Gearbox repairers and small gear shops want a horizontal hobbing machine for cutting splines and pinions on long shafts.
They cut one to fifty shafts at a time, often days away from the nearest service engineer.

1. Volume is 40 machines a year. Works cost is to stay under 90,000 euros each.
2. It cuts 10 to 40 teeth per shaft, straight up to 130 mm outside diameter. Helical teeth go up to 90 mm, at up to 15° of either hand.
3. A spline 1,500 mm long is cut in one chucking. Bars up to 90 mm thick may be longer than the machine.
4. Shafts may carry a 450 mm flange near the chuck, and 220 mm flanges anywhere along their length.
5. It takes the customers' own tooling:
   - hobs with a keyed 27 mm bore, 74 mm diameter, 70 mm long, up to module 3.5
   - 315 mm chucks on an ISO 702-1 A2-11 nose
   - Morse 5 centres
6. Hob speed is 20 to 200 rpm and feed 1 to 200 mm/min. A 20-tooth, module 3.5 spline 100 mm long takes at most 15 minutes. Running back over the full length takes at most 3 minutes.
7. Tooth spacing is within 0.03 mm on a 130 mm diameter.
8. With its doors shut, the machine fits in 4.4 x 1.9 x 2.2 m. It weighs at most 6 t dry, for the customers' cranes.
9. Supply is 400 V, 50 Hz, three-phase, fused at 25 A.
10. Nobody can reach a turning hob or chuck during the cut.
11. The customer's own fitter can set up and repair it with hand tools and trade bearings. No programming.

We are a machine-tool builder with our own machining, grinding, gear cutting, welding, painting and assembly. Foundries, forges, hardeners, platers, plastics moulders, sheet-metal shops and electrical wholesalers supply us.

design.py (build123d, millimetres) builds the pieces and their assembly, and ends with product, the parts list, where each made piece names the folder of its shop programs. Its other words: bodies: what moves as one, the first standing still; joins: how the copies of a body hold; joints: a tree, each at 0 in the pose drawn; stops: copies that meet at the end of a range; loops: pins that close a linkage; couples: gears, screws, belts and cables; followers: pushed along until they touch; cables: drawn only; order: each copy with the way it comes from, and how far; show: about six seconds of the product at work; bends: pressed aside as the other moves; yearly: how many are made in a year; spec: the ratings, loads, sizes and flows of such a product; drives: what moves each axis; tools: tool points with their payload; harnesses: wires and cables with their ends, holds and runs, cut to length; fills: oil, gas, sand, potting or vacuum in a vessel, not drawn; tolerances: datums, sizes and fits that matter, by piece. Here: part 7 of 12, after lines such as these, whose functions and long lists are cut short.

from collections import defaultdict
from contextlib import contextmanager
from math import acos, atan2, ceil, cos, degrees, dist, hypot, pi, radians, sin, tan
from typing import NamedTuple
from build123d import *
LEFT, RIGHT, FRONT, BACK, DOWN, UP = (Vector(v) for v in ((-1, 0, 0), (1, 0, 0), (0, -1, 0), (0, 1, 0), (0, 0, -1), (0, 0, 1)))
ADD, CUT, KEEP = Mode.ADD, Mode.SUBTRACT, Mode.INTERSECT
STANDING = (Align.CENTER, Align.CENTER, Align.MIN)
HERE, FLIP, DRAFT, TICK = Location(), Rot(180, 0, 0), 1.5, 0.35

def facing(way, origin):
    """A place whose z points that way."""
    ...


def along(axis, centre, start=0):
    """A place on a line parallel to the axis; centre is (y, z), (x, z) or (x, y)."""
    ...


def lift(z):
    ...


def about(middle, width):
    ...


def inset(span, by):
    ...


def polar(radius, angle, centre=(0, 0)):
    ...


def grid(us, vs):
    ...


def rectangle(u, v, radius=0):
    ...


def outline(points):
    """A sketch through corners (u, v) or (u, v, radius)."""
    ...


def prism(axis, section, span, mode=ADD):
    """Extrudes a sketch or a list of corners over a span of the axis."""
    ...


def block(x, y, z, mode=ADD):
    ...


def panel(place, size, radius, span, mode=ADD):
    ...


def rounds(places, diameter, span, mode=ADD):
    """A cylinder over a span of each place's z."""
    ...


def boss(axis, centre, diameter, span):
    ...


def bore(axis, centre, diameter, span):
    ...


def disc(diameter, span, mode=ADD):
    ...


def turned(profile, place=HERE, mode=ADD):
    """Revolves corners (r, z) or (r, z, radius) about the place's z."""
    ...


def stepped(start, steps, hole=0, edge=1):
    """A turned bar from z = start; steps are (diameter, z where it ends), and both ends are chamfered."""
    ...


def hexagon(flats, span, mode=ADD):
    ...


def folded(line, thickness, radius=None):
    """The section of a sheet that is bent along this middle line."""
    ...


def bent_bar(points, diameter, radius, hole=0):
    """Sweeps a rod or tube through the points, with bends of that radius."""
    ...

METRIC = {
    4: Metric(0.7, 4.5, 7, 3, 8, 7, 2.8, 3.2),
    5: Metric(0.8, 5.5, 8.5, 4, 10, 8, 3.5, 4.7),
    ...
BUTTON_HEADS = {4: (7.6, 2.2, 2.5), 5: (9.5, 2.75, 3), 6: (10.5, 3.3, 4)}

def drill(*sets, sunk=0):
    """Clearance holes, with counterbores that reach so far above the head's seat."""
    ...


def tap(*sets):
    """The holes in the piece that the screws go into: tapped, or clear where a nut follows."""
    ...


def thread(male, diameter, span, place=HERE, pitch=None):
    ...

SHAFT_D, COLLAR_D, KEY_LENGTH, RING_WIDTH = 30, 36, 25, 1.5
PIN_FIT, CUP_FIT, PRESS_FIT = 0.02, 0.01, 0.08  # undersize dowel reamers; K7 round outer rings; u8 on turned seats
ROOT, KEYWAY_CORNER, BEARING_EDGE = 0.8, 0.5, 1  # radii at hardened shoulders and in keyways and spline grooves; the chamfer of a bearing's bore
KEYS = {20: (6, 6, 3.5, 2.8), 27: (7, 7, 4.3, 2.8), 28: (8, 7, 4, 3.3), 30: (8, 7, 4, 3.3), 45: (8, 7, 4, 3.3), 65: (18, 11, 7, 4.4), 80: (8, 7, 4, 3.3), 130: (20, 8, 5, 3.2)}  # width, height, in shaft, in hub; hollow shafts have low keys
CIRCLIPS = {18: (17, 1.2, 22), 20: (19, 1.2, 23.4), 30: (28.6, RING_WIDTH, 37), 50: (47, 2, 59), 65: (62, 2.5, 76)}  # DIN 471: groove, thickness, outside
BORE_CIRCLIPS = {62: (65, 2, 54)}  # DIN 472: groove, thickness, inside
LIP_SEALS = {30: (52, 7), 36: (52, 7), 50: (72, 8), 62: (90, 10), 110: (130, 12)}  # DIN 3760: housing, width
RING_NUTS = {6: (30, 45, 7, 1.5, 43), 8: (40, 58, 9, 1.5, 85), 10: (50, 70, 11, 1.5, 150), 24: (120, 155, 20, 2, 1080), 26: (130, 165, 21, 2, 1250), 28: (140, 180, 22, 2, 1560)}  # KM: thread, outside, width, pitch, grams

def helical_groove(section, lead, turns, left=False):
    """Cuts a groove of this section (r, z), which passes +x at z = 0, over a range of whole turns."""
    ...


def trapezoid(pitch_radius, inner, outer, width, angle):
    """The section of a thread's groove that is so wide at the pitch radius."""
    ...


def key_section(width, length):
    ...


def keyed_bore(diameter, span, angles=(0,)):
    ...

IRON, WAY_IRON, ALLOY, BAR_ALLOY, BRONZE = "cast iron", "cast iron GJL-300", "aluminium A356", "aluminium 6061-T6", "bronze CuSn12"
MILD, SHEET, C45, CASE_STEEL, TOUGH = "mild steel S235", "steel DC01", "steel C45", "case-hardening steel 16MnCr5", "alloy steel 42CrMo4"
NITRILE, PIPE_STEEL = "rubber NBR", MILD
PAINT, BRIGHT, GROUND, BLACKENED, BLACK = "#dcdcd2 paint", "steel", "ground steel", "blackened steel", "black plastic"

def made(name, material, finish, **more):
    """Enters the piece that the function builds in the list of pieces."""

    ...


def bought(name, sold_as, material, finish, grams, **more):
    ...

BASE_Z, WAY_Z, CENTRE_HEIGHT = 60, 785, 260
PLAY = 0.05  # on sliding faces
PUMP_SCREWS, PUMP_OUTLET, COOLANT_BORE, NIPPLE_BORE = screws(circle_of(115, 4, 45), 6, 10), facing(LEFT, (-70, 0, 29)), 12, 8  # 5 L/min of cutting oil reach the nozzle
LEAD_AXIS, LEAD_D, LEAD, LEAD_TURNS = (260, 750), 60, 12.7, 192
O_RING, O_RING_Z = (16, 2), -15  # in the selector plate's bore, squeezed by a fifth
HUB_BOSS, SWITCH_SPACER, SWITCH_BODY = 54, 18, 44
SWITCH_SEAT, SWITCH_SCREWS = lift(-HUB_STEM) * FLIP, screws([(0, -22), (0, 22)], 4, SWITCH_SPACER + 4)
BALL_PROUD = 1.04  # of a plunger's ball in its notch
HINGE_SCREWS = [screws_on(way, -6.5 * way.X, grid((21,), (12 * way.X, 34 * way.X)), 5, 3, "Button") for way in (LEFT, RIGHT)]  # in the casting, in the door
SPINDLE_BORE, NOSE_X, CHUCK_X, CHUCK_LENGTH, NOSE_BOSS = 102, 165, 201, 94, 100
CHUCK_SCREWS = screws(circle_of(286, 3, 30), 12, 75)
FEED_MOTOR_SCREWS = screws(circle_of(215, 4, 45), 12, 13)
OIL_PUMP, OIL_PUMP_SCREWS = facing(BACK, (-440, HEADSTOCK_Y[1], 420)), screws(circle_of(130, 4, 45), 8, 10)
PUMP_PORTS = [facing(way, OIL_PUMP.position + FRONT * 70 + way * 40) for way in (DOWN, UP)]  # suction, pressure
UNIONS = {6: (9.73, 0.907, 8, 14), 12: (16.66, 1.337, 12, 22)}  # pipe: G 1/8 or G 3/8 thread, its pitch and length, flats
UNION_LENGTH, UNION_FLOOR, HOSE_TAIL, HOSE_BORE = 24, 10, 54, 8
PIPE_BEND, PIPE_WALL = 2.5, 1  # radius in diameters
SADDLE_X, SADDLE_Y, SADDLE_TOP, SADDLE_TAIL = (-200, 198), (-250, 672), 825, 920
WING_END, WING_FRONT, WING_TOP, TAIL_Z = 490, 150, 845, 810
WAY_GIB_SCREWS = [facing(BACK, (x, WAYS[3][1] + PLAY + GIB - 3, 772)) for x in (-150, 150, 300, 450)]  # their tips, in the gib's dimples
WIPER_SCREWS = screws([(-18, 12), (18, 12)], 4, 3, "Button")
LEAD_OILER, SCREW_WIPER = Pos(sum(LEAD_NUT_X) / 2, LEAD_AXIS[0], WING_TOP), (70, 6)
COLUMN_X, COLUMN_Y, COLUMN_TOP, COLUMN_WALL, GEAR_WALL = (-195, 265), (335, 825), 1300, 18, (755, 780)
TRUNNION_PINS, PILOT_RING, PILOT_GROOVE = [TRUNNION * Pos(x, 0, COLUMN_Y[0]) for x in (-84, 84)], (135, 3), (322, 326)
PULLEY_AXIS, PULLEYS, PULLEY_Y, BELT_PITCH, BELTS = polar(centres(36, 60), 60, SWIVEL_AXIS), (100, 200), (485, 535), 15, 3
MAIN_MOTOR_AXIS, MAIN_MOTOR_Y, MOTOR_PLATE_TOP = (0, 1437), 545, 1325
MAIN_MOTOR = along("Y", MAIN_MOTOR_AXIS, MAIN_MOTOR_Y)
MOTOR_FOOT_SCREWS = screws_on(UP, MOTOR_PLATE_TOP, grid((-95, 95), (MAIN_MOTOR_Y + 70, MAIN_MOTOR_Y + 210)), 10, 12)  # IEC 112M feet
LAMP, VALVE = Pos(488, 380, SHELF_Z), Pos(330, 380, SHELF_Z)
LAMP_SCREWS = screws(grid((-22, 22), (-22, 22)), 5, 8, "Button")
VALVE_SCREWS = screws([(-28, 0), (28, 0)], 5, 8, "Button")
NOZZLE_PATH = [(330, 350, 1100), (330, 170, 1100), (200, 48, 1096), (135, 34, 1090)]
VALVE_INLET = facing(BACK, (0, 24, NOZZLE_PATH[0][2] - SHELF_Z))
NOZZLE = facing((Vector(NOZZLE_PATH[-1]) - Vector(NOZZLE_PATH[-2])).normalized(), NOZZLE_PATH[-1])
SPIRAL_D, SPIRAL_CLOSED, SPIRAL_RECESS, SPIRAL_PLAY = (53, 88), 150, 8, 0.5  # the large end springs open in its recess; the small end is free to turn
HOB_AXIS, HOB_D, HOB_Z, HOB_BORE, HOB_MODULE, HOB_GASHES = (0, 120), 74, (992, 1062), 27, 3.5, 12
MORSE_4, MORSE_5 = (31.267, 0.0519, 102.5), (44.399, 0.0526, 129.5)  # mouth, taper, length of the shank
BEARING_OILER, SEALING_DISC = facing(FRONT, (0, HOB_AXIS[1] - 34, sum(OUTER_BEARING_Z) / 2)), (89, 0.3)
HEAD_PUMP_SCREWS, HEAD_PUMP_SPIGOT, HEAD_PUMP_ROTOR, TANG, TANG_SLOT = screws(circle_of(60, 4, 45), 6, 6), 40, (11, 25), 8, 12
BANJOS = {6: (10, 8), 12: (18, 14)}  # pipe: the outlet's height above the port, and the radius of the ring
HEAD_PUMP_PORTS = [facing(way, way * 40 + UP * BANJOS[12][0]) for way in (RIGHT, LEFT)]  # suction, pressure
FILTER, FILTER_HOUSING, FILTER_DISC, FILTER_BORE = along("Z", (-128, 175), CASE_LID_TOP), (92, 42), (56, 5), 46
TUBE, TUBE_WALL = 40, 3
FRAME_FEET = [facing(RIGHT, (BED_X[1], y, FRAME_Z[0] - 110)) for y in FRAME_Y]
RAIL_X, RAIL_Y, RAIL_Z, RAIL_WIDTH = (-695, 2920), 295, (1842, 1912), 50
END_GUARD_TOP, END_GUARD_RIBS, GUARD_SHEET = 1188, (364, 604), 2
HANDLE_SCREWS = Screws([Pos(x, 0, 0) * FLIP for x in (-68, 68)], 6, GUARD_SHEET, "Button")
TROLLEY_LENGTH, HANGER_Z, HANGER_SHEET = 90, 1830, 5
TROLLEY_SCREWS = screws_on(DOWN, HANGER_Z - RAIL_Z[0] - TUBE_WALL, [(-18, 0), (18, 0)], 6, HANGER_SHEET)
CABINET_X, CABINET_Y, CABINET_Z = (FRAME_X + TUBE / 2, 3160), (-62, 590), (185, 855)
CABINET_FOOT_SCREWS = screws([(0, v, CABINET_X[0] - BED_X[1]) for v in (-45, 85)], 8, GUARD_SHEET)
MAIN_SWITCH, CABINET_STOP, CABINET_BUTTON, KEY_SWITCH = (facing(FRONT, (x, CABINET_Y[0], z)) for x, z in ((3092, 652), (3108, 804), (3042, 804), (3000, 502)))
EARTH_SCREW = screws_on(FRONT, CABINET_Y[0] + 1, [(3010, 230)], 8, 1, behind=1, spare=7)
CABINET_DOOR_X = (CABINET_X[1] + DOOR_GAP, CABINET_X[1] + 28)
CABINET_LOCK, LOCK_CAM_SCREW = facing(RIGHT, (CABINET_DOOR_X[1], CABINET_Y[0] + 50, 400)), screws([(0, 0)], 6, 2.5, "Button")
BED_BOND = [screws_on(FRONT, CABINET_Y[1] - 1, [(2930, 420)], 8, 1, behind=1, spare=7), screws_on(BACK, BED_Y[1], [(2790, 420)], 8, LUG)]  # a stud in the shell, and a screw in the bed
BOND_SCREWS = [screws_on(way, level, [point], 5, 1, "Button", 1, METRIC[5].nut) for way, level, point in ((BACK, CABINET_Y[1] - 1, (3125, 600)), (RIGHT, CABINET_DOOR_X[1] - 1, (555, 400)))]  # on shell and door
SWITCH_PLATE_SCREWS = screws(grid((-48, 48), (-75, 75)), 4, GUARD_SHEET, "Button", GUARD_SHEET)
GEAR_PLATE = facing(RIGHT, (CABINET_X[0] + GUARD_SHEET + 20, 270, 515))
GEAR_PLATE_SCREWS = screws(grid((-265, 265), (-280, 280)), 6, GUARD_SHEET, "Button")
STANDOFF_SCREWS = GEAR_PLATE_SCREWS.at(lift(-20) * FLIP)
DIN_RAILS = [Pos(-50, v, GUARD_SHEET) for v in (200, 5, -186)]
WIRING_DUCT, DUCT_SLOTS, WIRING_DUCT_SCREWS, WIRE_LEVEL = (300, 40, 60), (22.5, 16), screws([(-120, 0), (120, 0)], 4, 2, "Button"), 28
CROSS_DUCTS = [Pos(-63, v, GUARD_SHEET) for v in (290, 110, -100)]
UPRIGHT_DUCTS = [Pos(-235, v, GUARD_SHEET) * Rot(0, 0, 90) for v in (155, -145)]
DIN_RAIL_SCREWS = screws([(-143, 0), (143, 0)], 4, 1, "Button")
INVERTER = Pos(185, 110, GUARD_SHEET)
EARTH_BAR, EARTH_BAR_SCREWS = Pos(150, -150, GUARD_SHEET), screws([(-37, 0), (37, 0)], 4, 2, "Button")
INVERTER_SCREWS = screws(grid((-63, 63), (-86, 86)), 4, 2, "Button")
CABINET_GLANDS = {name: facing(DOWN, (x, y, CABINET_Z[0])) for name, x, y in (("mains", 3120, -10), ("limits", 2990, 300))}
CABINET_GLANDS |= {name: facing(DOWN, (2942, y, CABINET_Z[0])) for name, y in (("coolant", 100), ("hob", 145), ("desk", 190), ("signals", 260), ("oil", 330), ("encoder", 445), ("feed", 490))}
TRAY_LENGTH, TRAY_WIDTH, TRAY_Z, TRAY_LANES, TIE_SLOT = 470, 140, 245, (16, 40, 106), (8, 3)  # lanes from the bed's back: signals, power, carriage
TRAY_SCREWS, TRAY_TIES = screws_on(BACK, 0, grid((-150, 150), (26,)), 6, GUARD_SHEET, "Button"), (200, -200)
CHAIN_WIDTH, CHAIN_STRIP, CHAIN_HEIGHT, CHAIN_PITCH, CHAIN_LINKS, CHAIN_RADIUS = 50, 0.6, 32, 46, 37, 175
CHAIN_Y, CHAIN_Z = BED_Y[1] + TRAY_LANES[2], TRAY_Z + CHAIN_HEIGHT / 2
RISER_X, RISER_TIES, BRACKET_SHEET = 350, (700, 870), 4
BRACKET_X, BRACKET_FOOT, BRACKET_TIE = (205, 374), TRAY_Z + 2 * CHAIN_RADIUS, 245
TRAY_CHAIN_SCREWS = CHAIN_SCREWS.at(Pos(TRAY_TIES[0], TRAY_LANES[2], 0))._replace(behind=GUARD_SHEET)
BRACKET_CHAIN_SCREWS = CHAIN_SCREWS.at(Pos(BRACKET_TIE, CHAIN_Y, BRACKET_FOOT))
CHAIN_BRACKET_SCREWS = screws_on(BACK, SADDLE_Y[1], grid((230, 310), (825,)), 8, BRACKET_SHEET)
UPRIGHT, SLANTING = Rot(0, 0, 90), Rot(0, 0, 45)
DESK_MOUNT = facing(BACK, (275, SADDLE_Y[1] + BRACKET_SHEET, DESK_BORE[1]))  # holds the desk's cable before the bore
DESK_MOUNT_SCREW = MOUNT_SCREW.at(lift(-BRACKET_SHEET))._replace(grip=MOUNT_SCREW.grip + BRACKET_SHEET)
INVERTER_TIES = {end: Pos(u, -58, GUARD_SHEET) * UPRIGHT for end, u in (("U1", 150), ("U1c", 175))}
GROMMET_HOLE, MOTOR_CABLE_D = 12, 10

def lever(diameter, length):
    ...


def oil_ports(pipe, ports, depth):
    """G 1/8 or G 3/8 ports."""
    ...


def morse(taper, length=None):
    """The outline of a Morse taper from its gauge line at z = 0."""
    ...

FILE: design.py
# ======================================================================================================================
# Cabinet
# ======================================================================================================================
@made("Cabinet shell", SHEET, PAINT)
def make_cabinet_shell():
    (front, back), left = inset(CABINET_Y, GUARD_SHEET / 2), CABINET_X[0] + GUARD_SHEET / 2
    lip = CABINET_X[1] - GUARD_SHEET / 2
    with BuildPart() as shell:
        prism("Z", folded([(lip, front + 18), (lip, front), (left, front), (left, back), (CABINET_X[1], back)], GUARD_SHEET), inset(CABINET_Z, GUARD_SHEET))
        rounds([MAIN_SWITCH, CABINET_STOP, CABINET_BUTTON, KEY_SWITCH], 22.3, (-GUARD_SHEET, 0), CUT)  # 22 hole
        drill(CABINET_FOOT_SCREWS.at(*FRAME_FEET), EARTH_SCREW, BOND_SCREWS[0], BED_BOND[0], STANDOFF_SCREWS.at(GEAR_PLATE))
        tap(EARTH_SCREW, BOND_SCREWS[0], BED_BOND[0], SWITCH_PLATE_SCREWS.at(MAIN_SWITCH))
    return shell.part


def cabinet_end(glands=()):
    with BuildPart() as plate:
        prism("Z", rectangle(CABINET_X, CABINET_Y, 5), (0, GUARD_SHEET))
        for gland in glands:
            bore("Z", (gland.position.X, gland.position.Y), 25.3, (0, GUARD_SHEET))
    return plate.part


@made("Cabinet roof", SHEET, PAINT)
def make_cabinet_roof():
    return cabinet_end()


@made("Cabinet floor", SHEET, PAINT)
def make_cabinet_floor():
    return cabinet_end(CABINET_GLANDS.values())


@made("Cabinet door", SHEET, PAINT)
def make_cabinet_door():
    (inner, outer), half = CABINET_DOOR_X, GUARD_SHEET / 2
    (front, back), (low, high) = inset(CABINET_Y, half), inset(CABINET_Z, half)
    with BuildPart() as door:
        prism("Z", folded([(inner, front), (outer - half, front), (outer - half, back), (inner, back)], GUARD_SHEET), inset(CABINET_Z, 6))
        prism("Y", folded([(inner, low), (outer - half, low), (outer - half, high), (inner, high)], GUARD_SHEET), inset(CABINET_Y, 6))
        rounds([CABINET_LOCK], 22.3, (-GUARD_SHEET, 0), CUT)
        drill(BOND_SCREWS[1])
        tap(BOND_SCREWS[1])
    return door.part


@made("Switch plate", SHEET, "black paint")
def make_switch_plate():
    with BuildPart() as plate:
        panel(HERE, (128, 170), 4, (0, GUARD_SHEET))
        panel(HERE, (92, 92), 3, (0, GUARD_SHEET), CUT)
        drill(SWITCH_PLATE_SCREWS)
    return plate.part


@made("Mounting plate", "galvanised steel DX51D", "zinc steel")
def make_mounting_plate():
    with BuildPart() as plate:
        panel(HERE, (550, 620), 4, (0, GUARD_SHEET))
        drill(GEAR_PLATE_SCREWS)
        for place in INVERTER_TIES.values():
            tie_slots(place, 10, GUARD_SHEET)
        tap(DIN_RAIL_SCREWS.at(*DIN_RAILS), INVERTER_SCREWS.at(INVERTER), EARTH_BAR_SCREWS.at(EARTH_BAR), WIRING_DUCT_SCREWS.at(*CROSS_DUCTS, *UPRIGHT_DUCTS))
    return plate.part


def tie_slots(place, width, thickness):
    """A cable tie goes round the bridge between two slots."""
    for y in about(0, width):
        panel(place * Pos(0, y, 0), TIE_SLOT, 1, (-thickness, 0), CUT)


@made("Cable tray", "galvanised steel DX51D", "zinc steel")
def make_cable_tray():
    half = GUARD_SHEET / 2
    with BuildPart() as tray:
        prism("X", folded([(half, 36), (half, -half), (TRAY_WIDTH, -half), (TRAY_WIDTH, 18)], GUARD_SHEET), about(0, TRAY_LENGTH))
        for x, y in grid(TRAY_TIES, TRAY_LANES):
            tie_slots(Pos(x, y, 0), 10, GUARD_SHEET)
        drill(TRAY_SCREWS)
        tap(TRAY_CHAIN_SCREWS)
    return tray.part


@made("Chain bracket", MILD, PAINT)
def make_chain_bracket():
    half, back = BRACKET_SHEET / 2, SADDLE_Y[1]
    with BuildPart() as bracket:
        prism("X", folded([(back + half, RISER_TIES[1] + 15), (back + half, BRACKET_FOOT - half), (CHAIN_Y + CHAIN_WIDTH / 2, BRACKET_FOOT - half)], BRACKET_SHEET, BRACKET_SHEET), BRACKET_X)
        tie_slots(Pos(BRACKET_TIE, CHAIN_Y, BRACKET_FOOT), 16, BRACKET_SHEET)
        tap(BRACKET_CHAIN_SCREWS)
        for z in RISER_TIES:
            tie_slots(facing(BACK, (RISER_X, back + BRACKET_SHEET, z)) * UPRIGHT, 16, BRACKET_SHEET)
        prism("Y", rectangle((0, 2 * RISER_X - BRACKET_X[1]), (WING_TOP, COLUMN_TOP), 6), (back, back + BRACKET_SHEET), CUT)
        rounds(WAY_GIB_SCREWS[2:3], 24, (0, 50), CUT)
        drill(CHAIN_BRACKET_SCREWS, DESK_MOUNT_SCREW.at(DESK_MOUNT))
    return bracket.part


# ======================================================================================================================
# Bought pieces
# ======================================================================================================================
# ---- Fasteners
def make_cap_screw(size, length):
    with BuildPart() as screw:
        stepped(-length, [(size, 0), (METRIC[size].cap, size)], edge=0.6)
        hexagon(METRIC[size].socket, (0.45 * size, size), CUT)
    return screw.part


def make_hex_screw(size, length):
    with BuildPart() as screw:
        stepped(-length, [(size, 1)], edge=0.6)
        hexagon(METRIC[size].flats, (0, METRIC[size].head))
    return screw.part


def make_button_screw(size, length):
    head, high, socket = BUTTON_HEADS[size]
    with BuildPart() as screw:
        turned([(0, -length), (size / 2, -length), (size / 2, 0), (head / 2, 0), (head / 2, 0.2 * high), (0.4 * head, 0.7 * high), (0.25 * head, high), (0, high)])
        hexagon(socket, (0.4 * high, high), CUT)
    return screw.part


def make_set_screw(size, length):
    with BuildPart() as screw:
        stepped(-length, [(size, 0)], edge=0.6)
        hexagon(size / 2, (-size / 2, 0), CUT)
    return screw.part


def hexagon_nut(size, flats, high):
    with BuildPart() as nut:
        hexagon(flats, (0, high))
        disc(size, (0, high), CUT)
    return nut.part


def make_nut(size):
    return hexagon_nut(size, METRIC[size].flats, METRIC[size].nut)


def make_thin_nut(size):
    return hexagon_nut(size, METRIC[size].flats, size / 2)


def make_pin(diameter, length):
    return lever(diameter, length)


def plain_ring(inside, outside, span):
    with BuildPart() as ring:
        turned(rectangle((inside / 2, outside / 2), span))
    return ring.part


def make_key(shaft_d, length):
    width, height, deep, _ = KEYS[shaft_d]
    with BuildPart() as key:
        prism("X", key_section(width, length), (shaft_d / 2 - deep, shaft_d / 2 - deep + height))
        chamfer(key.edges().filter_by(Plane.YZ), 0.6)
    return key.part


def make_circlip(shaft_d):
    groove, thickness, outside = CIRCLIPS[shaft_d]
    with BuildPart() as ring:
        turned(rectangle((groove / 2, outside / 2), (0, thickness)))
        block((-1.5, 1.5), (-outside, 0), (0, thickness), CUT)
    return ring.part


@bought("Guard pivot", "shoulder screw 16 x 120, M12, ISO 7379, 12.9", "hardened steel", BLACKENED, 240, threads=[thread(True, 12, (-18, 0))])
def make_guard_pivot():
    with BuildPart() as screw:
        stepped(-18, [(12, 0), (16 - PLAY, 120.1), (24, 131)])
        hexagon(8, (125, 131), CUT)
    return screw.part


@bought("T-bolt", "T-slot bolt DIN 787 M12 x 14 x 63", "hardened steel", BLACKENED, 80, threads=[thread(True, 12, (10, 50))])
def make_t_bolt():
    with BuildPart() as bolt:
        block((-11, 11), (-11, 11), (-21, -13))
        stepped(-14, [(12, 50)])
    return bolt.part


@bought("T-nut", "T-slot nut DIN 508 M6 x 10", "hardened steel", BLACKENED, 13, threads=[thread(False, 6, (-6, 6))])
def make_t_nut():
    with BuildPart() as nut:
        block(about(0, 15), about(0, 15), (-6, 0))
        block(about(0, 15), about(0, 9.6), (0, 6))
        disc(6, (-6, 6), CUT)
    return nut.part


@bought("Standoff", "hexagon standoff M6 x 20, female-female, 10 across flats", "brass", "brass", 10, threads=[thread(False, 6, (0, 20))])
def make_standoff():
    return hexagon_nut(6, 10, 20)


def make_ring_nut(number):
    inside, outside, width, *_ = RING_NUTS[number]
    with BuildPart() as nut:
        stepped(0, [(outside, width)], hole=inside, edge=width / 5)
        with PolarLocations(outside / 2, 4):
            Box(width / 2, 0.6 * width, width, align=STANDING, mode=CUT)
    return nut.part


def make_bore_circlip(housing_d):
    groove, thickness, inside = BORE_CIRCLIPS[housing_d]
    with BuildPart() as ring:
        turned(rectangle((inside / 2, groove / 2), (0, thickness)))
        block((-6, 6), (-groove, 0), (0, thickness), CUT)
    return ring.part


WASHERS = {5: (5.3, 10, 1), 6: (6.4, 12, 1.6), 8: (8.4, 16, 1.6), 16: (17, 30, 3)}  # ISO 7089


def make_washer(size):
    inside, outside, thickness = WASHERS[size]
    return plain_ring(inside, outside, (0, thickness))


@bought("Keeper washer", "thick washer DIN 6340 M8, 23 x 4, hardened", "hardened steel", "zinc steel", 11)
def make_keeper_washer():
    return plain_ring(8.4, 23, (0, 4))


def make_o_ring():
    with BuildPart() as ring:
        Torus(sum(O_RING) / 2, O_RING[1] / 2)
    return ring.part


def make_lip_seal(shaft_d):
    """Its open side is z = 0; lip and rim are drawn as they are before fitting."""
    housing, width = LIP_SEALS[shaft_d]
    lip, rim = shaft_d / 2 - 0.25, housing / 2 + 0.15
    with BuildPart() as seal:
        turned([(lip + 1, 1), (lip + 2.5, 1), (lip + 2.5, width - 2), (rim - 2, width - 2), (rim - 2, 0), (rim, 0), (rim, width), (lip + 1, width), (lip, 2.5)])
    return seal.part


# ---- Bearings: the ring on the shaft and the ring in the housing
class Bearing(NamedTuple):
    sold_as: str
    bore: float
    outside: float
    width: float
    grams: tuple = ()


BEARINGS = {
    "6206": Bearing("BEARING 6206", 30, 62, 16),
    "6010": Bearing("BEARING 6010", 50, 80, 16),
    "30206": Bearing("taper roller bearing 30206, 30 x 62 x 17.25", 30, 62, 17.25, (154, 76)),
    "30208": Bearing("taper roller bearing 30208, 40 x 80 x 19.75", 40, 80, 19.75, (281, 139)),
    "30210": Bearing("taper roller bearing 30210, 50 x 90 x 21.75", 50, 90, 21.75, (362, 178)),
    "NN3024": Bearing("two-row spindle roller bearing NN3024, 120 x 180 x 46, 229 kN", 120, 180, 46, (2262, 1638)),
    "NN3030": Bearing("two-row spindle roller bearing NN3030, 150 x 225 x 56, 330 kN", 150, 225, 56, (4350, 3150)),
    "51104": Bearing("thrust bearing 51104 with cage, 20 x 35 x 10", 20, 35, 10, (25, 14)),
    "51128": Bearing("thrust bearing 51128 with cage, 140 x 180 x 31", 140, 180, 31, (1250, 700)),
}

def make_bearing_ring(code, inner):
    """The back of the ring in the housing lies on z = 0."""
    sold_as, hole, outside, width, _ = BEARINGS[code]
    low, high, wall = hole / 2, outside / 2, (outside - hole) / 2
    if sold_as.startswith("taper"):
        cone = [(low, 0.08 * width), (low + 0.62 * wall - 0.1, 0.08 * width), (low + 0.8 * wall - 0.1, 0.8 * width), (low + 0.45 * wall, 0.8 * width), (low + 0.45 * wall, width), (low, width)]
        profile = cone if inner else [(low + 0.6 * wall, 0), (high, 0), (high, 0.8 * width), (low + 0.8 * wall, 0.8 * width)]
    elif sold_as.startswith("thrust"):
        profile = rectangle((low, high - 0.5), (0.3 * width, width)) if inner else rectangle((low + 0.5, high), (0, 0.3 * width))
    else:
        parting = low + wall * (0.7 if "roller" in sold_as else 0.32)
        profile = rectangle((low, parting) if inner else (parting + PLAY, high), (0, width))
    with BuildPart() as ring:
        turned(profile)
        if inner:
            chamfer(ring.edges().filter_by(GeomType.CIRCLE).group_by(SortBy.RADIUS)[0], BEARING_EDGE)
    return ring.part


# ---- Motors: the shaft points to -z from its shoulder
FEED_MOTOR_NAME, FEED_MOTOR_SIZE = "three-phase flange motor, frame 100L B5, 3 kW, 1430 rpm, 400 V 6.4 A, with a 24 V encoder under the cowl and its M12 plug", (196, 312)
MAIN_MOTOR_NAME, MAIN_MOTOR_SIZE = "three-phase foot motor, frame 112M B3, 4 kW at 1440 rpm, 400 V 8.2 A, with inverter and speed knob on the box at its side, 240 to 2990 rpm, and a running contact on an M12 plug", (220, 332)


class TerminalBox(NamedTuple):
    """The middle of its room, with z toward the lid and y toward the gland, and its width."""

    place: Location
    size: float

    @property
    def gland(self):
        return self.place * Pos(0, self.size / 2, 0) * Rot(-90, 0, 0)

    @property
    def terminals(self):
        return self.gland * lift(15 - self.size)


FEED_MOTOR_BOX = TerminalBox(facing(BACK, (0, 126, 115)) * Rot(0, 0, 90), 108)
MAIN_MOTOR_BOX = TerminalBox(facing(RIGHT, (138, 0, 115)), 108)
ENCODER_PLUG, RUNNING_PLUG = (box.gland * Pos(-34, 0, 14) for box in (FEED_MOTOR_BOX, MAIN_MOTOR_BOX))
OIL_PUMP_BOX = TerminalBox(facing(RIGHT, (92, 0, 110)) * Rot(0, 0, -90), 84)
COOLANT_PUMP_BOX = TerminalBox(facing(RIGHT, (78, 0, 115)) * Rot(0, 0, -90), 84)


def terminal_box(box, foot):
    panel(box.place, (box.size, box.size), 8, (-foot, 24))
    panel(box.place, (box.size - 8, box.size - 8), 4, (-18, 20), CUT)
    panel(box.terminals * Pos(0, 7, 0), (48, 24), 1, (-12, 0))
    rounds([box.gland], 22, (0, 22))
    rounds([box.gland], MOTOR_CABLE_D, (-4, 22), CUT)


def motor_case(diameter, length, box):
    fins, radius = (50, length - 0.3 * diameter), diameter / 2
    with BuildSketch() as finned:
        Circle(radius - 12)
        with PolarLocations(radius - 9, 36):
            Rectangle(16, 4)
    prism("Z", finned.sketch, fins)
    turned([(0, 1), (radius - 20, 1), (radius - 12, 14), (radius - 12, fins[0]), (0, fins[0])])
    turned([(0, fins[1]), (radius, fins[1]), (radius, length, 14), (0, length)])
    for ring in range(24, 80, 12):  # air grille
        turned(rectangle((ring, ring + 6), (length - 3, length)), mode=CUT)
    terminal_box(box, 53)


def motor_shaft(diameter, length):
    with BuildPart() as shaft:
        stepped(-60, [(28, 60), (0.44 * diameter, length - 110), (28, length - 30)])
        block((10, 17), (-4, 4), (-55, -5))
    return shaft.part


def rotor_room(diameter, length):
    disc(28.2, (-10, length - 28), CUT)
    disc(0.44 * diameter + 1, inset((60, length - 110), -PLAY), CUT)


@bought("Feed motor", FEED_MOTOR_NAME, "aluminium", "#d9d4b8 paint", 15000)
def make_feed_motor():
    with BuildPart() as motor:
        motor_case(*FEED_MOTOR_SIZE, FEED_MOTOR_BOX)
        rounds([ENCODER_PLUG], 16, (-14, 0))
        stepped(-4, [(180, 0), (250, FEED_MOTOR_SCREWS.grip)])
        rounds(FEED_MOTOR_SCREWS.seats, 15, (0, FEED_MOTOR_SCREWS.grip), CUT)
        rotor_room(*FEED_MOTOR_SIZE)
    return motor.part


@bought("Feed motor shaft", FEED_MOTOR_NAME, C45, BRIGHT, 6000)
def make_feed_motor_shaft():
    return motor_shaft(*FEED_MOTOR_SIZE)


@bought("Main motor", MAIN_MOTOR_NAME, "aluminium", PAINT, 24100)
def make_main_motor():
    high = MAIN_MOTOR_AXIS[1] - MOTOR_PLATE_TOP
    with BuildPart() as motor:
        motor_case(*MAIN_MOTOR_SIZE, MAIN_MOTOR_BOX)
        rounds([RUNNING_PLUG], 16, (-14, 0))
        panel(MAIN_MOTOR_BOX.place * Pos(0, 10, 0), (150, 180), 10, (22, 62))  # the inverter, its fins and its knob
        for u in range(-66, 67, 12):
            panel(MAIN_MOTOR_BOX.place * Pos(u, 32, 0), (4, 120), 0, (62, 82))
        rounds([MAIN_MOTOR_BOX.place * Pos(0, -55, 0)], 26, (62, 80))
        for side in (-1, 1):
            block((side * 52, side * 112), (high - MOTOR_FOOT_SCREWS.grip, high), (52, 228))
            block((side * 52, side * 68), (60, high), (52, 228))
        drill(MOTOR_FOOT_SCREWS.at(MAIN_MOTOR.inverse()))
        rounds(MOTOR_FOOT_SCREWS.at(MAIN_MOTOR.inverse()).seats, 24, (MOTOR_FOOT_SCREWS.grip, 50), CUT)
        rotor_room(*MAIN_MOTOR_SIZE)
    return motor.part


@bought("Main motor shaft", MAIN_MOTOR_NAME, C45, BRIGHT, 8410)
def make_main_motor_shaft():
    return motor_shaft(*MAIN_MOTOR_SIZE)


@bought("V-belt", "V-belt A, 13 x 8, inside length 1000", "rubber", "black rubber", 108, flexible=True)
def make_v_belt():
    (small, large), (first, second) = (d / 2 for d in PULLEYS), (MAIN_MOTOR_AXIS, PULLEY_AXIS)
    way = degrees(atan2(first[1] - second[1], first[0] - second[0]))
    side = degrees(acos((large - small) / dist(first, second)))
    with BuildLine(Plane.XZ) as path:
        over = ThreePointArc(*[polar(small, way + turn, first) for turn in (-side, 0, side)])
        under = ThreePointArc(*[polar(large, way + turn, second) for turn in (side, 180, -side)])
        Line(over @ 1, under @ 0)
        Line(under @ 1, over @ 0)
    start = Plane(along("Y", first).position, x_dir=along("Y", polar(1, way - side)).position, z_dir=along("Y", polar(1, way - side + 90)).position)
    with BuildPart() as belt:
        sweep(start * outline(trapezoid(small, small - 4.7, small + 3.3, 11, 19)), Wire(path.line.edges()))
    return belt.part


@bought("Coolant pump", "immersed coolant pump 25 L/min, stem 170, 90 W, 400 V", "cast iron and aluminium", "grey paint", 4600)
def make_coolant_pump():
    with BuildPart() as pump:
        stepped(-170, [(96, -135), (44, 0), (130, PUMP_SCREWS.grip), (70, 48), (110, 170)], edge=3)
        rounds([PUMP_OUTLET], 30, (-70, 0))
        rounds([PUMP_OUTLET], COOLANT_BORE, (-75, -8), CUT)
        rounds([PUMP_OUTLET], NIPPLE_BORE, (-8, 0), CUT)
        disc(20, (-170, PUMP_OUTLET.position.Z + 8), CUT)
        terminal_box(COOLANT_PUMP_BOX, 40)
        drill(PUMP_SCREWS)
    return pump.part


# ---- Work and tool holding
CHUCK_NAME, JAW_OPEN, JAW_LENGTH, JAW_RANGE = "three-jaw chuck 315 with self-locking scroll (face worm), recess 260, bore 103, bolted from the front", 61, 125, (-13, 38)
JAWS = [Rot(0, 0, angle) for angle in (0, 120, 240)]


def jaw_guide(play):
    half = [(16 + play, 0), (16 + play, -6 - play), (10 + play, -6 - play), (10 + play, -16 + play), (16 + play, -16 + play), (16 + play, -28 - play)]
    return [(side * y, CHUCK_LENGTH + z) for side in (1, -1) for y, z in half[::side]]


@bought("Chuck body", CHUCK_NAME, IRON, "#8d8a86 steel", 38318)
def make_chuck_body():
    with BuildPart() as chuck:
        stepped(0, [(315, CHUCK_LENGTH)], hole=103, edge=3)
        disc(260, (0, 5), CUT)
        for jaw in JAWS:
            extrude(jaw * (Plane.YZ * outline(jaw_guide(0.1))), amount=160, dir=Plane(jaw).x_dir, mode=CUT)
            pinion = jaw * Rot(0, 0, 60) * Pos(158, 0, 34) * Rot(0, 90, 0)
            rounds([pinion], 32, (-4, 0), CUT)
            panel(pinion, (14, 14), 1, (-21, 0), CUT)
        panel(facing(BACK, (0, 158, 32)), (50, 18), 8, (-5, 0), CUT)  # the recess for its rating plate
        drill(CHUCK_SCREWS, sunk=20)
    return chuck.part


@bought("Chuck jaw", CHUCK_NAME, "hardened steel", BLACKENED, 1296)
def make_chuck_jaw():
    tip = JAW_OPEN / 2
    with BuildPart() as jaw:
        prism("X", jaw_guide(0), (tip, tip + JAW_LENGTH))
        for k in range(3):
            block((tip, tip + JAW_LENGTH * (k + 1) / 3), (-16, 16), (CHUCK_LENGTH, CHUCK_LENGTH + 43 * (3 - k) / 3))
        for side in (-1, 1):
            prism("Z", [(tip, side * 4), (tip + 7, side * 16), (tip, side * 16)], (0, 2 * CHUCK_LENGTH), CUT)
    return jaw.part


@bought("Hob", "hob module 3.5, 20 degrees, one right-handed start, 74 x 70, bore 27, coated", "high-speed steel", "#d08a1e paint", 1400)
def make_hob():
    length, radius = HOB_Z[1] - HOB_Z[0], HOB_D / 2
    root, lead = radius - 2.25 * HOB_MODULE, pi * HOB_MODULE
    with BuildPart() as hob:
        stepped(0, [(44, 3), (HOB_D, length - 3), (44, length)], edge=0.5)
        helical_groove(trapezoid(radius - 1.25 * HOB_MODULE, root, radius + 0.3, lead / 2, 20), lead, range(-1, int(length / lead) + 2))
        gash = extrude(outline([polar(root - 2, -10), polar(radius + 2, -18), polar(radius + 2, -5), polar(root - 2, -5)]), amount=length, dir=UP, mode=Mode.PRIVATE)
        with PolarLocations(0, HOB_GASHES):
            add(gash, mode=CUT)
        keyed_bore(HOB_BORE, (0, length))
    return hob.part


@bought("Centre", "dead centre DIN 806 MT5, 60 degrees", "hardened steel", GROUND, 1900)
def make_centre():
    with BuildPart() as centre:
        turned([(0, -70), (MORSE_5[0] / 2, -70 + MORSE_5[0] / 2 / tan(pi / 6)), *morse(MORSE_5)])
    return centre.part


# ---- Fittings
@bought("Levelling wedge", "levelling wedge 150 x 85 x 60, 2500 kg, bolt-on", IRON, "#2b2c26 paint", 4900, threads=[thread(False, 16, (-24, 0))])
def make_levelling_wedge():
    with BuildPart() as wedge:
        prism("Z", rectangle(about(0, 85), (-90, 60), 6), (-BASE_Z, 0))
        block((-20, 20), (-90, -78), (-48, -12), CUT)
        boss("Y", (0, -30), 12, (-125, -78))
        prism("Y", [polar(12.5, 60 * k, (0, -30)) for k in range(6)], (-96, -78))
        disc(16, (-26, 0), CUT)
    return wedge.part


@bought("Plunger body", "sprung ball plunger M8 x 16, heavy spring, 36 to 61 N", "mild steel", BLACKENED, 4.8, threads=[thread(True, 8, (-16.1, -0.1))])
def make_plunger_body():
    with BuildPart() as body:
        stepped(-16.1, [(8, -0.1)], edge=0.6)
        disc(4.6, (-5, 0), CUT)
    return body.part


@bought("Plunger ball", "sprung ball plunger M8 x 16, heavy spring, 36 to 61 N", "hardened steel", BRIGHT, 0.4)
def make_plunger_ball():
    with BuildPart() as ball:
        with Locations(lift(BALL_PROUD - 2.25)):
            Sphere(2.25)
    return ball.part


def ball_knob(diameter, size):
    with BuildPart() as knob:
        with Locations(lift(0.42 * diameter)):
            Sphere(diameter / 2)
        disc(diameter, (-diameter, 0), CUT)
        disc(size, (0, 14), CUT)
    return knob.part


@bought("Selector knob", "ball knob DIN 319 E40, M12 steel bush, black", "phenolic", BLACK, 42, threads=[thread(False, 12, (0, 14))])
def make_selector_knob():
    return ball_knob(40, 12)


@bought("Feed knob", "ball knob DIN 319 E40, M10 steel bush, black", "phenolic", BLACK, 44, threads=[thread(False, 10, (0, 14))])
def make_feed_knob():
    return ball_knob(40, 10)


@bought("Guard knob", "ball knob DIN 319 E25, M6 steel bush, black", "phenolic", BLACK, 11, threads=[thread(False, 6, (0, 14))])
def make_guard_knob():
    return ball_knob(25, 6)


@bought("Crank grip", "fixed grip DIN 39 E 22 x 72, M8, black", "phenolic", BLACK, 45, threads=[thread(True, 8, (-12, 0))])
def make_crank_grip():
    with BuildPart() as grip:
        turned([(0, -12), (4, -12), (4, 0), (8, 0), (7, 14, 20), (11, 50, 60), (9, 72, 6), (0, 72)])
    return grip.part


def sight_glass(size, rim):
    with BuildPart() as glass:
        turned([(0, -10), (size / 2, -10), (size / 2, 0), (rim / 2, 0), (rim / 2, 5, 2), (0.25 * rim, 5), (0.22 * rim, 1), (0, 1)])
    return glass.part


@bought("Sight glass", "oil sight glass M33 x 1.5", "aluminium", "#5f6f62 paint", 40, threads=[thread(True, 33, (-10, 0), pitch=1.5)])
def make_sight_glass():
    return sight_glass(33, 52)


@bought("Head sight glass", "oil sight glass M26 x 1.5", "aluminium", "black paint", 25, threads=[thread(True, 26, (-10, 0), pitch=1.5)])
def make_head_sight_glass():
    return sight_glass(26, 40)


@bought("Oil plug", "screw plug DIN908 M16x1.5, steel, hexagon socket 8", "mild steel", "#6b6867 steel", 22, threads=[thread(True, 16, (-12, 0), pitch=1.5)])
def make_oil_plug():
    with BuildPart() as plug:
        stepped(-12, [(16, 0), (21, 3)], edge=0.6)
        hexagon(8, (-4.5, 3), CUT)
    return plug.part


def sealing_cap(diameter, width):
    with BuildPart() as cap:
        stepped(-width, [(diameter + 0.3, 0)])
        disc(diameter - 6, (-width, -2), CUT)
    return cap.part


@bought("End cap", "sealing end cap 62 x 8, NBR on steel", NITRILE, "black rubber", 30)
def make_end_cap():
    return sealing_cap(62, 8)


@bought("Cartridge end cap", "sealing end cap 52 x 7, NBR on steel", NITRILE, "black rubber", 20)
def make_cartridge_end_cap():
    return sealing_cap(*LIP_SEALS[SHAFT_D])


def port_thread(pipe, male, place=HERE):
    size, pitch, length, _ = UNIONS[pipe]
    return thread(male, size, (-length - 2 * (not male), 0), place, pitch)


@bought("Oil pump", "gear pump unit 5.5 L/min with relief valve 2 bar, ports G 3/8, motor 71 B5 0.37 kW, 400 V 1.1 A", "aluminium", "grey paint", 9000, threads=[port_thread(12, False, OIL_PUMP.inverse() * port) for port in PUMP_PORTS])
def make_oil_pump():
    with BuildPart() as pump:
        stepped(-4, [(110 - PLAY, 0), (160, OIL_PUMP_SCREWS.grip), (104, 40), (138, 215)], edge=2)
        panel(HERE, (66, 80), 14, (-100, -3))
        terminal_box(OIL_PUMP_BOX, 37)
        for port in PUMP_PORTS:
            rounds([OIL_PUMP.inverse() * port], UNIONS[12][0], (-14, 0), CUT)
            rounds([OIL_PUMP.inverse() * port], 10, (-40, 0), CUT)
        drill(OIL_PUMP_SCREWS)
    return pump.part


def union_body(pipe):
    """The hexagon and the cutting-ring nut of a pipe coupling."""
    flats = UNIONS[pipe][3]
    hexagon(flats, (0, 7))
    disc(flats - 3, (7, 11))
    hexagon(flats, (11, UNION_LENGTH))
    disc(pipe, (UNION_FLOOR, UNION_LENGTH), CUT)
    disc(pipe - 2 * PIPE_WALL, (-12, UNION_FLOOR), CUT)


def make_union(pipe):
    with BuildPart() as union:
        disc(UNIONS[pipe][0], (-UNIONS[pipe][2], 0))
        union_body(pipe)
    return union.part


def banjo_outlet(pipe):
    height, radius = BANJOS[pipe]
    return facing(RIGHT, (radius, 0, height))


def make_banjo(pipe):
    (size, _, length, flats), (height, radius), passage = UNIONS[pipe], BANJOS[pipe], pipe - 2 * PIPE_WALL
    with BuildPart() as coupling:
        union_body(pipe)
    with BuildPart() as banjo:
        stepped(-length, [(size, 0), (2 * radius, 2 * height - 4)], edge=0.5)
        hexagon(flats, (2 * height - 4, 2 * height + 3))
        rounds([banjo_outlet(pipe)], flats - 3, (-radius, 0))
        add(banjo_outlet(pipe) * coupling.part)
        disc(passage + 1, (-length, height + passage / 2 + 1), CUT)
        rounds([banjo_outlet(pipe)], passage, (-radius, 0), CUT)
    return banjo.part


@bought("Hose tail", "standpipe 12 with crimp ferrule, for hose DN 10", "mild steel", "zinc steel", 45)
def make_hose_tail():
    with BuildPart() as tail:
        stepped(UNION_FLOOR, [(12, UNION_LENGTH + 6), (20, HOSE_TAIL)], edge=0.5)
        disc(HOSE_BORE, (UNION_FLOOR, HOSE_TAIL), CUT)
    return tail.part


HEAD_PUMP_NAME = "flanged gerotor pump 0.8 cm3 a turn with relief valve 3 bar, tang drive, ports G 3/8"


@bought("Head pump", HEAD_PUMP_NAME, IRON, "grey paint", 900, threads=[port_thread(12, False, port) for port in HEAD_PUMP_PORTS])
def make_head_pump():
    with BuildPart() as pump:
        stepped(-4, [(HEAD_PUMP_SPIGOT - PLAY, 0), (74, HEAD_PUMP_SCREWS.grip), (46, 56)])
        panel(HERE, (2 * HEAD_PUMP_PORTS[0].position.X, 28), 2, (0, 32))
        disc(12 + PLAY, (-4, HEAD_PUMP_ROTOR[0]), CUT)
        disc(32, HEAD_PUMP_ROTOR, CUT)
        oil_ports(12, HEAD_PUMP_PORTS, 14)
        rounds(HEAD_PUMP_PORTS, 10, (-40, 0), CUT)
        drill(HEAD_PUMP_SCREWS)
    return pump.part


@bought("Head pump shaft", HEAD_PUMP_NAME, "hardened steel", GROUND, 70)
def make_head_pump_shaft():
    with BuildPart() as shaft:
        stepped(-14, [(22, -4.5), (12, HEAD_PUMP_ROTOR[0] + PLAY), (24, HEAD_PUMP_ROTOR[1] - PLAY)], edge=0.5)
        for side in (-1, 1):
            block((-12, 12), (side * (TANG - PLAY) / 2, side * 12), (-14, -4.5), CUT)
    return shaft.part


@bought("Filter disc", "sintered bronze filter disc 56 x 5, 80 micron", "sintered bronze", "bronze", 65)
def make_filter_disc():
    with BuildPart() as element:
        stepped(0, [FILTER_DISC], edge=0.5)
    return element.part


@bought("Chip basket", "drop-in strainer basket 114 x 70, rim 140, slots 2 mm", "stainless steel", BRIGHT, 280)
def make_chip_basket():
    with BuildPart() as basket:
        turned([(0, -70), (57, -70, 4), (57, 0), (70, 0), (70, 1), (56, 1), (56, -69, 3), (0, -69)])
        with Locations(lift(-36)), PolarLocations(56.5, 24):
            Box(4, 2, 50, mode=CUT)
    return basket.part


@bought("Strainer", "suction strainer 46 x 90, 125 micron gauze, with a 12 mm cutting-ring coupling", "stainless steel", BRIGHT, 130)
def make_strainer():
    with BuildPart() as strainer:
        stepped(-90, [(46, 0)])
        disc(42, (-87, -3), CUT)
        with Locations(lift(-45)):
            with PolarLocations(22, 12):
                Box(6, 5, 74, mode=CUT)
        union_body(12)
    return strainer.part


@bought("Pipe clip", "stand-off snap clip for 6 mm pipe, M6", "PA6", BLACK, 6, threads=[thread(False, 6, (0, 13))], flexible=True)
def make_pipe_clip():
    with BuildPart() as clip:
        disc(8.6, (0, 14.5))
        boss("X", (0, 18), 8.6, (-6, 6))
        bore("X", (0, 18), 6, (-6, 6))
        block((-6, 6), (-7, 0), about(18, 5.2), CUT)
        disc(6, (0, 13), CUT)
    return clip.part


LEVER_SWITCH_NAME, POTENTIOMETER_NAME = "oil-tight rotary cam switch 1-0-2, 30 degrees, 24 V 2 A, flange 54, with lead", "oil-tight rotary potentiometer 10 k, 60 degrees, flange 54, with lead"


@bought("Potentiometer", POTENTIOMETER_NAME, "PA6", "dark grey plastic", 60)
@bought("Lever switch", LEVER_SWITCH_NAME, "PA6", "dark grey plastic", 60)
def make_lever_switch():
    with BuildPart() as case:
        stepped(SWITCH_SPACER, [(HUB_BOSS, SWITCH_SCREWS.grip), (32, SWITCH_SPACER + SWITCH_BODY)])
        disc(6.1, (SWITCH_SPACER, SWITCH_SPACER + 30), CUT)
        drill(SWITCH_SCREWS)
    return case.part


@bought("Potentiometer shaft", POTENTIOMETER_NAME, "stainless steel", BRIGHT, 8)
@bought("Lever switch shaft", LEVER_SWITCH_NAME, "stainless steel", BRIGHT, 8)
def make_lever_switch_shaft():
    with BuildPart() as shaft:
        disc(6, (8, SWITCH_SPACER + 30 - PLAY))
        for side in (-1, 1):
            block((-3, 3), (side * 1.48, side * 3), (8, 15), CUT)
    return shaft.part


@bought("Sensor nut", "hex lock nut M18x1, 24 across flats, 4 high", "brass", "zinc steel", 7, threads=[thread(False, 18, (0, 4), pitch=1)])
def make_sensor_nut():
    return hexagon_nut(18, 24, 4)


@bought("Breather", "breather with stand pipe M10 x 1", "mild steel", BRIGHT, 45, threads=[thread(True, 10, (-10, 0), pitch=1)])
def make_breather():
    with BuildPart() as breather:
        stepped(-10, [(10, 0), (14, 8), (9, 30), (15, 42)])
    return breather.part


@bought("Oiler", "elbow oil cup M10 x 1", "brass", "#d8321e paint", 60, threads=[thread(True, 10, (-9, 0), pitch=1)])
def make_oiler():
    with BuildPart() as oiler:
        stepped(-9, [(10, 0), (14, 18)])
        boss("Y", (0, 18), 24, (-26, 10))
    return oiler.part


@bought("Sealing disc", "Nilos ring 30210 AV, sheet steel seal for a taper roller bearing", "mild steel", "zinc steel", 11)
def make_sealing_disc():
    with BuildPart() as seal:
        turned(rectangle((25.05, SEALING_DISC[0] / 2), (0, SEALING_DISC[1])))
    return seal.part


@bought("Screw wiper", "inward ring brush 70 x 6 for a 60 lead screw", "PA6", BLACK, 8)
def make_screw_wiper():
    with BuildPart() as wiper:
        stepped(-SCREW_WIPER[1], [(SCREW_WIPER[0] + PRESS_FIT, 0)], hole=LEAD_D + 1, edge=0.5)
    return wiper.part


def make_pilot_o_ring():
    with BuildPart() as ring:
        Torus(sum(PILOT_RING) / 2, PILOT_RING[1] / 2)
    return ring.part


@bought("Spiral cover", "telescopic spiral spring cover, bore 50, outside 88, 150 closed, 2300 open", "spring steel", BLACKENED, 3600)
def make_spiral_cover():
    with BuildPart() as cover:
        stepped(0, [(SPIRAL_D[1], SPIRAL_CLOSED)], hole=SPIRAL_D[0])
    return cover.part


@bought("Ball oiler", "flush ball oiler DIN 3410 F 8 x 9", "brass", "brass", 2)
def make_ball_oiler():
    with BuildPart() as oiler:
        stepped(-9, [(8.03, -0.2)], edge=0.5)
        disc(5, (-9, -3), CUT)
        disc(3, (-1, 0), CUT)
    return oiler.part


@bought("Way wiper", "way wiper, polyurethane lip on a steel back, 18 x 80", "rubber PU", "black rubber", 20)
def make_way_wiper():
    with BuildPart() as wiper:
        prism("X", [(3, 0), (18, 0), (18, WIPER_SCREWS.grip), (6, WIPER_SCREWS.grip), (-0.3, 5.8), (-0.3, 4.4)], about(0, 80))
        drill(WIPER_SCREWS)
    return wiper.part


@bought("Buffer", "rubber buffer 20 x 8 with an M6 x 12 stud", "rubber", "black rubber", 9, threads=[thread(True, 6, (-12, 0))])
def make_buffer():
    with BuildPart() as buffer:
        stepped(-12, [(6, 0), (20, 8)])
    return buffer.part


@bought("Buffer screw", "stop screw M8 x 100 with a 20 mm rubber cap", "mild steel", "zinc steel", 45, threads=[thread(True, 8, (-20, 68))])
def make_buffer_screw():
    with BuildPart() as buffer:
        stepped(-20, [(8, 70), (20, 80)])
    return buffer.part


def hinge_half(leaf_x, leaf_y, holes=None):
    """The pin half lies under z = 0 with its leaf toward +x, the socket half above it with its leaf toward -x."""
    span = (-45, 0) if leaf_x[0] > 0 else (0, 45)
    with BuildPart() as half:
        disc(14, span)
        block(leaf_x, leaf_y, span)
        if leaf_x[0] > 0:
            disc(8 - PLAY, (0, 28))
        else:
            disc(8, (0, 30), CUT)
        if holes:
            drill(holes, sunk=3)
    return half.part


@bought("Hinge pin leaf", "lift-off butt hinge 90, pin leaf", "mild steel", PAINT, 110)
def make_hinge_pin_leaf():
    return hinge_half((0.5, 6.5), (0, 33), HINGE_SCREWS[0])


@bought("Hinge socket leaf", "lift-off butt hinge 90, socket leaf", "mild steel", PAINT, 90)
def make_hinge_socket_leaf():
    return hinge_half((-6.5, -0.5), (0, 33), HINGE_SCREWS[1])


@bought("Weld-on hinge pin", "weld-on lift-off hinge 90, pin half", "mild steel", PAINT, 75)
def make_weld_on_hinge_pin():
    return hinge_half((0.5, 16), (5, 8))


@bought("Weld-on hinge socket", "weld-on lift-off hinge 90, socket half", "mild steel", PAINT, 55)
def make_weld_on_hinge_socket():
    return hinge_half((-16, -0.5), (5, 8))


@bought("Hood handle", "bridge handle, 136 centres, M6 brass bushes, black", "PA6-GF30", BLACK, 90, threads=[thread(False, 6, (-12, 0), seat) for seat in HANDLE_SCREWS.seats])
def make_hood_handle():
    with BuildPart() as handle:
        for seat in HANDLE_SCREWS.seats:
            turned([(0, 0), (17, 0), (13, 46, 8), (0, 46)], Pos(seat.position))
        boss("X", (0, 33), 19, (-68, 68))
        rounds(HANDLE_SCREWS.seats, 6, (-14, 0), CUT)
    return handle.part


@bought("Trolley", "four-wheel trolley for a 50 x 70 box track, 80 kg", "mild steel", "zinc steel", 520, threads=[thread(False, 6, (-12, 0), seat) for seat in TROLLEY_SCREWS.seats])
def make_trolley():
    half, wheel = RAIL_WIDTH / 2 - TUBE_WALL - 1.2, 40
    with BuildPart() as trolley:
        block(about(0, TROLLEY_LENGTH), about(0, 13.6), (TROLLEY_SCREWS.seats[0].position.Z, 38))
        block(about(0, 60), about(0, 28), (TROLLEY_SCREWS.seats[0].position.Z, -TUBE_WALL - 0.2))  # shoe against lifting
        for x in (-23, 23):
            boss("Y", (x, wheel / 2), wheel, (-half, half))
        rounds(TROLLEY_SCREWS.seats, 6, (-14, 0), CUT)
    return trolley.part


@bought("Hood roller", "stud track roller 30 x 14, stud M12 x 20", "hardened steel", BRIGHT, 100, threads=[thread(True, 12, (-14, 0))])
def make_hood_roller():
    with BuildPart() as roller:
        stepped(-14, [(12, 6), (20, 14), (30, 28)])
    return roller.part


VALVE_NAME = "coolant valve block with lever and jointed hose, 1/2 inch"


@bought("Coolant valve", VALVE_NAME, "acetal (POM)", "#1f4f8f plastic", 200, threads=[thread(False, 14, (-8, 0), VALVE.inverse() * NOZZLE, 1)])
def make_coolant_valve():
    path = [Vector(point) - VALVE.position for point in NOZZLE_PATH]
    legs = [(facing((end - start).normalized(), start), (end - start).length) for start, end in zip(path, path[1:])]
    with BuildPart() as valve:
        panel(HERE, (72, 36), 6, (0, VALVE_SCREWS.grip))
        disc(32, (0, 44))
        boss("Y", (0, path[0].Z), 20, (path[0].Y - 1, VALVE_INLET.position.Y))
        for place, length in legs:
            links = round(length / 21)
            beads = [(r, (k + share) * length / links) for k in range(links) for r, share in ((9, 0), (12.5, 0.35), (12.5, 0.7))]
            turned([(0, -5), (7, -5), *beads, (9, length), (0, length)], place)
        with Locations(*path[1:-1]):
            Sphere(11.5)
        for place, length in legs:
            rounds([place], COOLANT_BORE, (-3, length + 3), CUT)
        bore("Y", (0, path[0].Z), COOLANT_BORE, (path[0].Y, VALVE_INLET.position.Y - 8))
        rounds([VALVE_INLET], NIPPLE_BORE, (-8, 0), CUT)
        turned([(0, 12), (10.05, 12), (10.05, 37), (5.05, 37), (5.05, 44), (0, 44)], mode=CUT)
        prism("Z", [(0, 0), *[polar(12, angle) for angle in range(-15, 106, 20)]], (40, 44), CUT)
        rounds([VALVE.inverse() * NOZZLE], 14, (-9, 0), CUT)
        drill(VALVE_SCREWS)
    return valve.part


@bought("Valve plug", VALVE_NAME, "acetal (POM)", "#1f4f8f plastic", 12)
def make_valve_plug():
    with BuildPart() as plug:
        stepped(12, [(20, 36.9), (10, 44.1)])
        prism("Z", [(0, 0), polar(10, -15), polar(10, 15)], (40.5, 44.1))
        prism("Z", rectangle((-5, 5), (-8, 50), 3), (44.1, 49))
        bore("Y", (0, VALVE_INLET.position.Z), COOLANT_BORE, (-10, 10))
    return plug.part


@bought("Nozzle", "round coolant nozzle, bore 8, M14 x 1", "acetal (POM)", "#f06a18 plastic", 15, threads=[thread(True, 14, (-8, 0), pitch=1)])
def make_nozzle():
    with BuildPart() as nozzle:
        turned([(5, -8), (7, -8), (7, 0), (9, 0), (12.5, 6), (12.5, 16), (5.5, 38), (4, 38)])
    return nozzle.part


@bought("Drain hose", "suction hose 20 with elbow M20 x 1.5", "PVC", "#1c4048 plastic", 140, threads=[thread(True, 20, (-12, 0), pitch=1.5)])
def make_drain_hose():
    with BuildPart() as hose:
        bent_bar([(0, 0, 0), (0, 0, 30), (-50, -14, 36), (-75, -56, 41)], 26, 18, hole=14)
        stepped(-12, [(20, 1)], hole=14)
    return hose.part


@bought("Work lamp", "jointed-arm machine lamp 24 V 20 W", "mild steel", "#b9b6ac paint", 1700)
def make_work_lamp():
    joints = [Vector(x, 0, z) for x, z in ((0, 0), (0, 130), (175, 345), (-63, 455), (-180, 385))]
    with BuildPart() as lamp:
        panel(HERE, (60, 60), 6, (0, LAMP_SCREWS.grip))
        for start, end in zip(joints, joints[1:]):
            rounds([facing((end - start).normalized(), start)], 16, (0, (end - start).length))
            boss("Y", (end.X, end.Z), 40, (-14, 14))
        turned([(0, 10), (17, 10), (20, 35), (25, 85), (22, 85), (18, 45), (0, 45)], facing((joints[-1] - joints[-2]).normalized(), joints[-1]))
        drill(LAMP_SCREWS)
    return lamp.part


# ---- Switchgear: an operator goes through a 22 hole, and its contact block screws on from behind
OPERATOR_THREAD = [thread(True, 22, (-14, 0), pitch=1)]
BUTTON_NAME, STOP_NAME = "industrial push button 22 mm, momentary, flush", "emergency stop button 22 mm, 40 mm head, twist release"
CAM_SWITCH_NAME, ISOLATOR_NAME = "rotary cam switch 16 A, 3 positions 1-0-2, plate 48 x 48", "main switch 32 A, 3-pole, lockable, plate 90 x 90"
BUTTON_STROKE, CONTACT_DEPTH, STATION_ROOM = 4, 44, 50


def operator(front):
    """The barrel, and the front whose outline (r, z) is given."""
    turned([(0, -14), (11, -14), (11, 0), *front, (5.05, front[-1][1]), (5.05, -6), (7.1, -6), (7.1, -12), (0, -12)])


@bought("Button bezel", BUTTON_NAME, "zinc", "#8d8a86 steel", 25, threads=OPERATOR_THREAD)
def make_button_bezel():
    with BuildPart() as bezel:
        operator([(15, 0), (14.5, 11), (11.6, 11), (11.6, 2)])
    return bezel.part


@bought("Red button", BUTTON_NAME, "PC", "#c81e28 plastic", 3)
@bought("Black button", BUTTON_NAME, "PC", BLACK, 3)
def make_button():
    with BuildPart() as button:
        stepped(BUTTON_STROKE - 12, [(14, -6), (10, 7), (23, 11)], edge=0.5)
    return button.part


@bought("Stop collar", STOP_NAME, "PA6", "#f0c419 plastic", 30, threads=OPERATOR_THREAD)
def make_stop_collar():
    with BuildPart() as collar:
        operator([(34, 0), (34, 2), (15, 2), (14, 14)])
    return collar.part


@bought("Stop mushroom", STOP_NAME, "PC", "#c81e28 plastic", 14)
def make_stop_mushroom():
    with BuildPart() as mushroom:
        turned([(0, BUTTON_STROKE - 12), (7, BUTTON_STROKE - 12), (7, -6), (5, -6), (5, 19), (20, 19), (20, 32, 7), (0, 32)])
    return mushroom.part
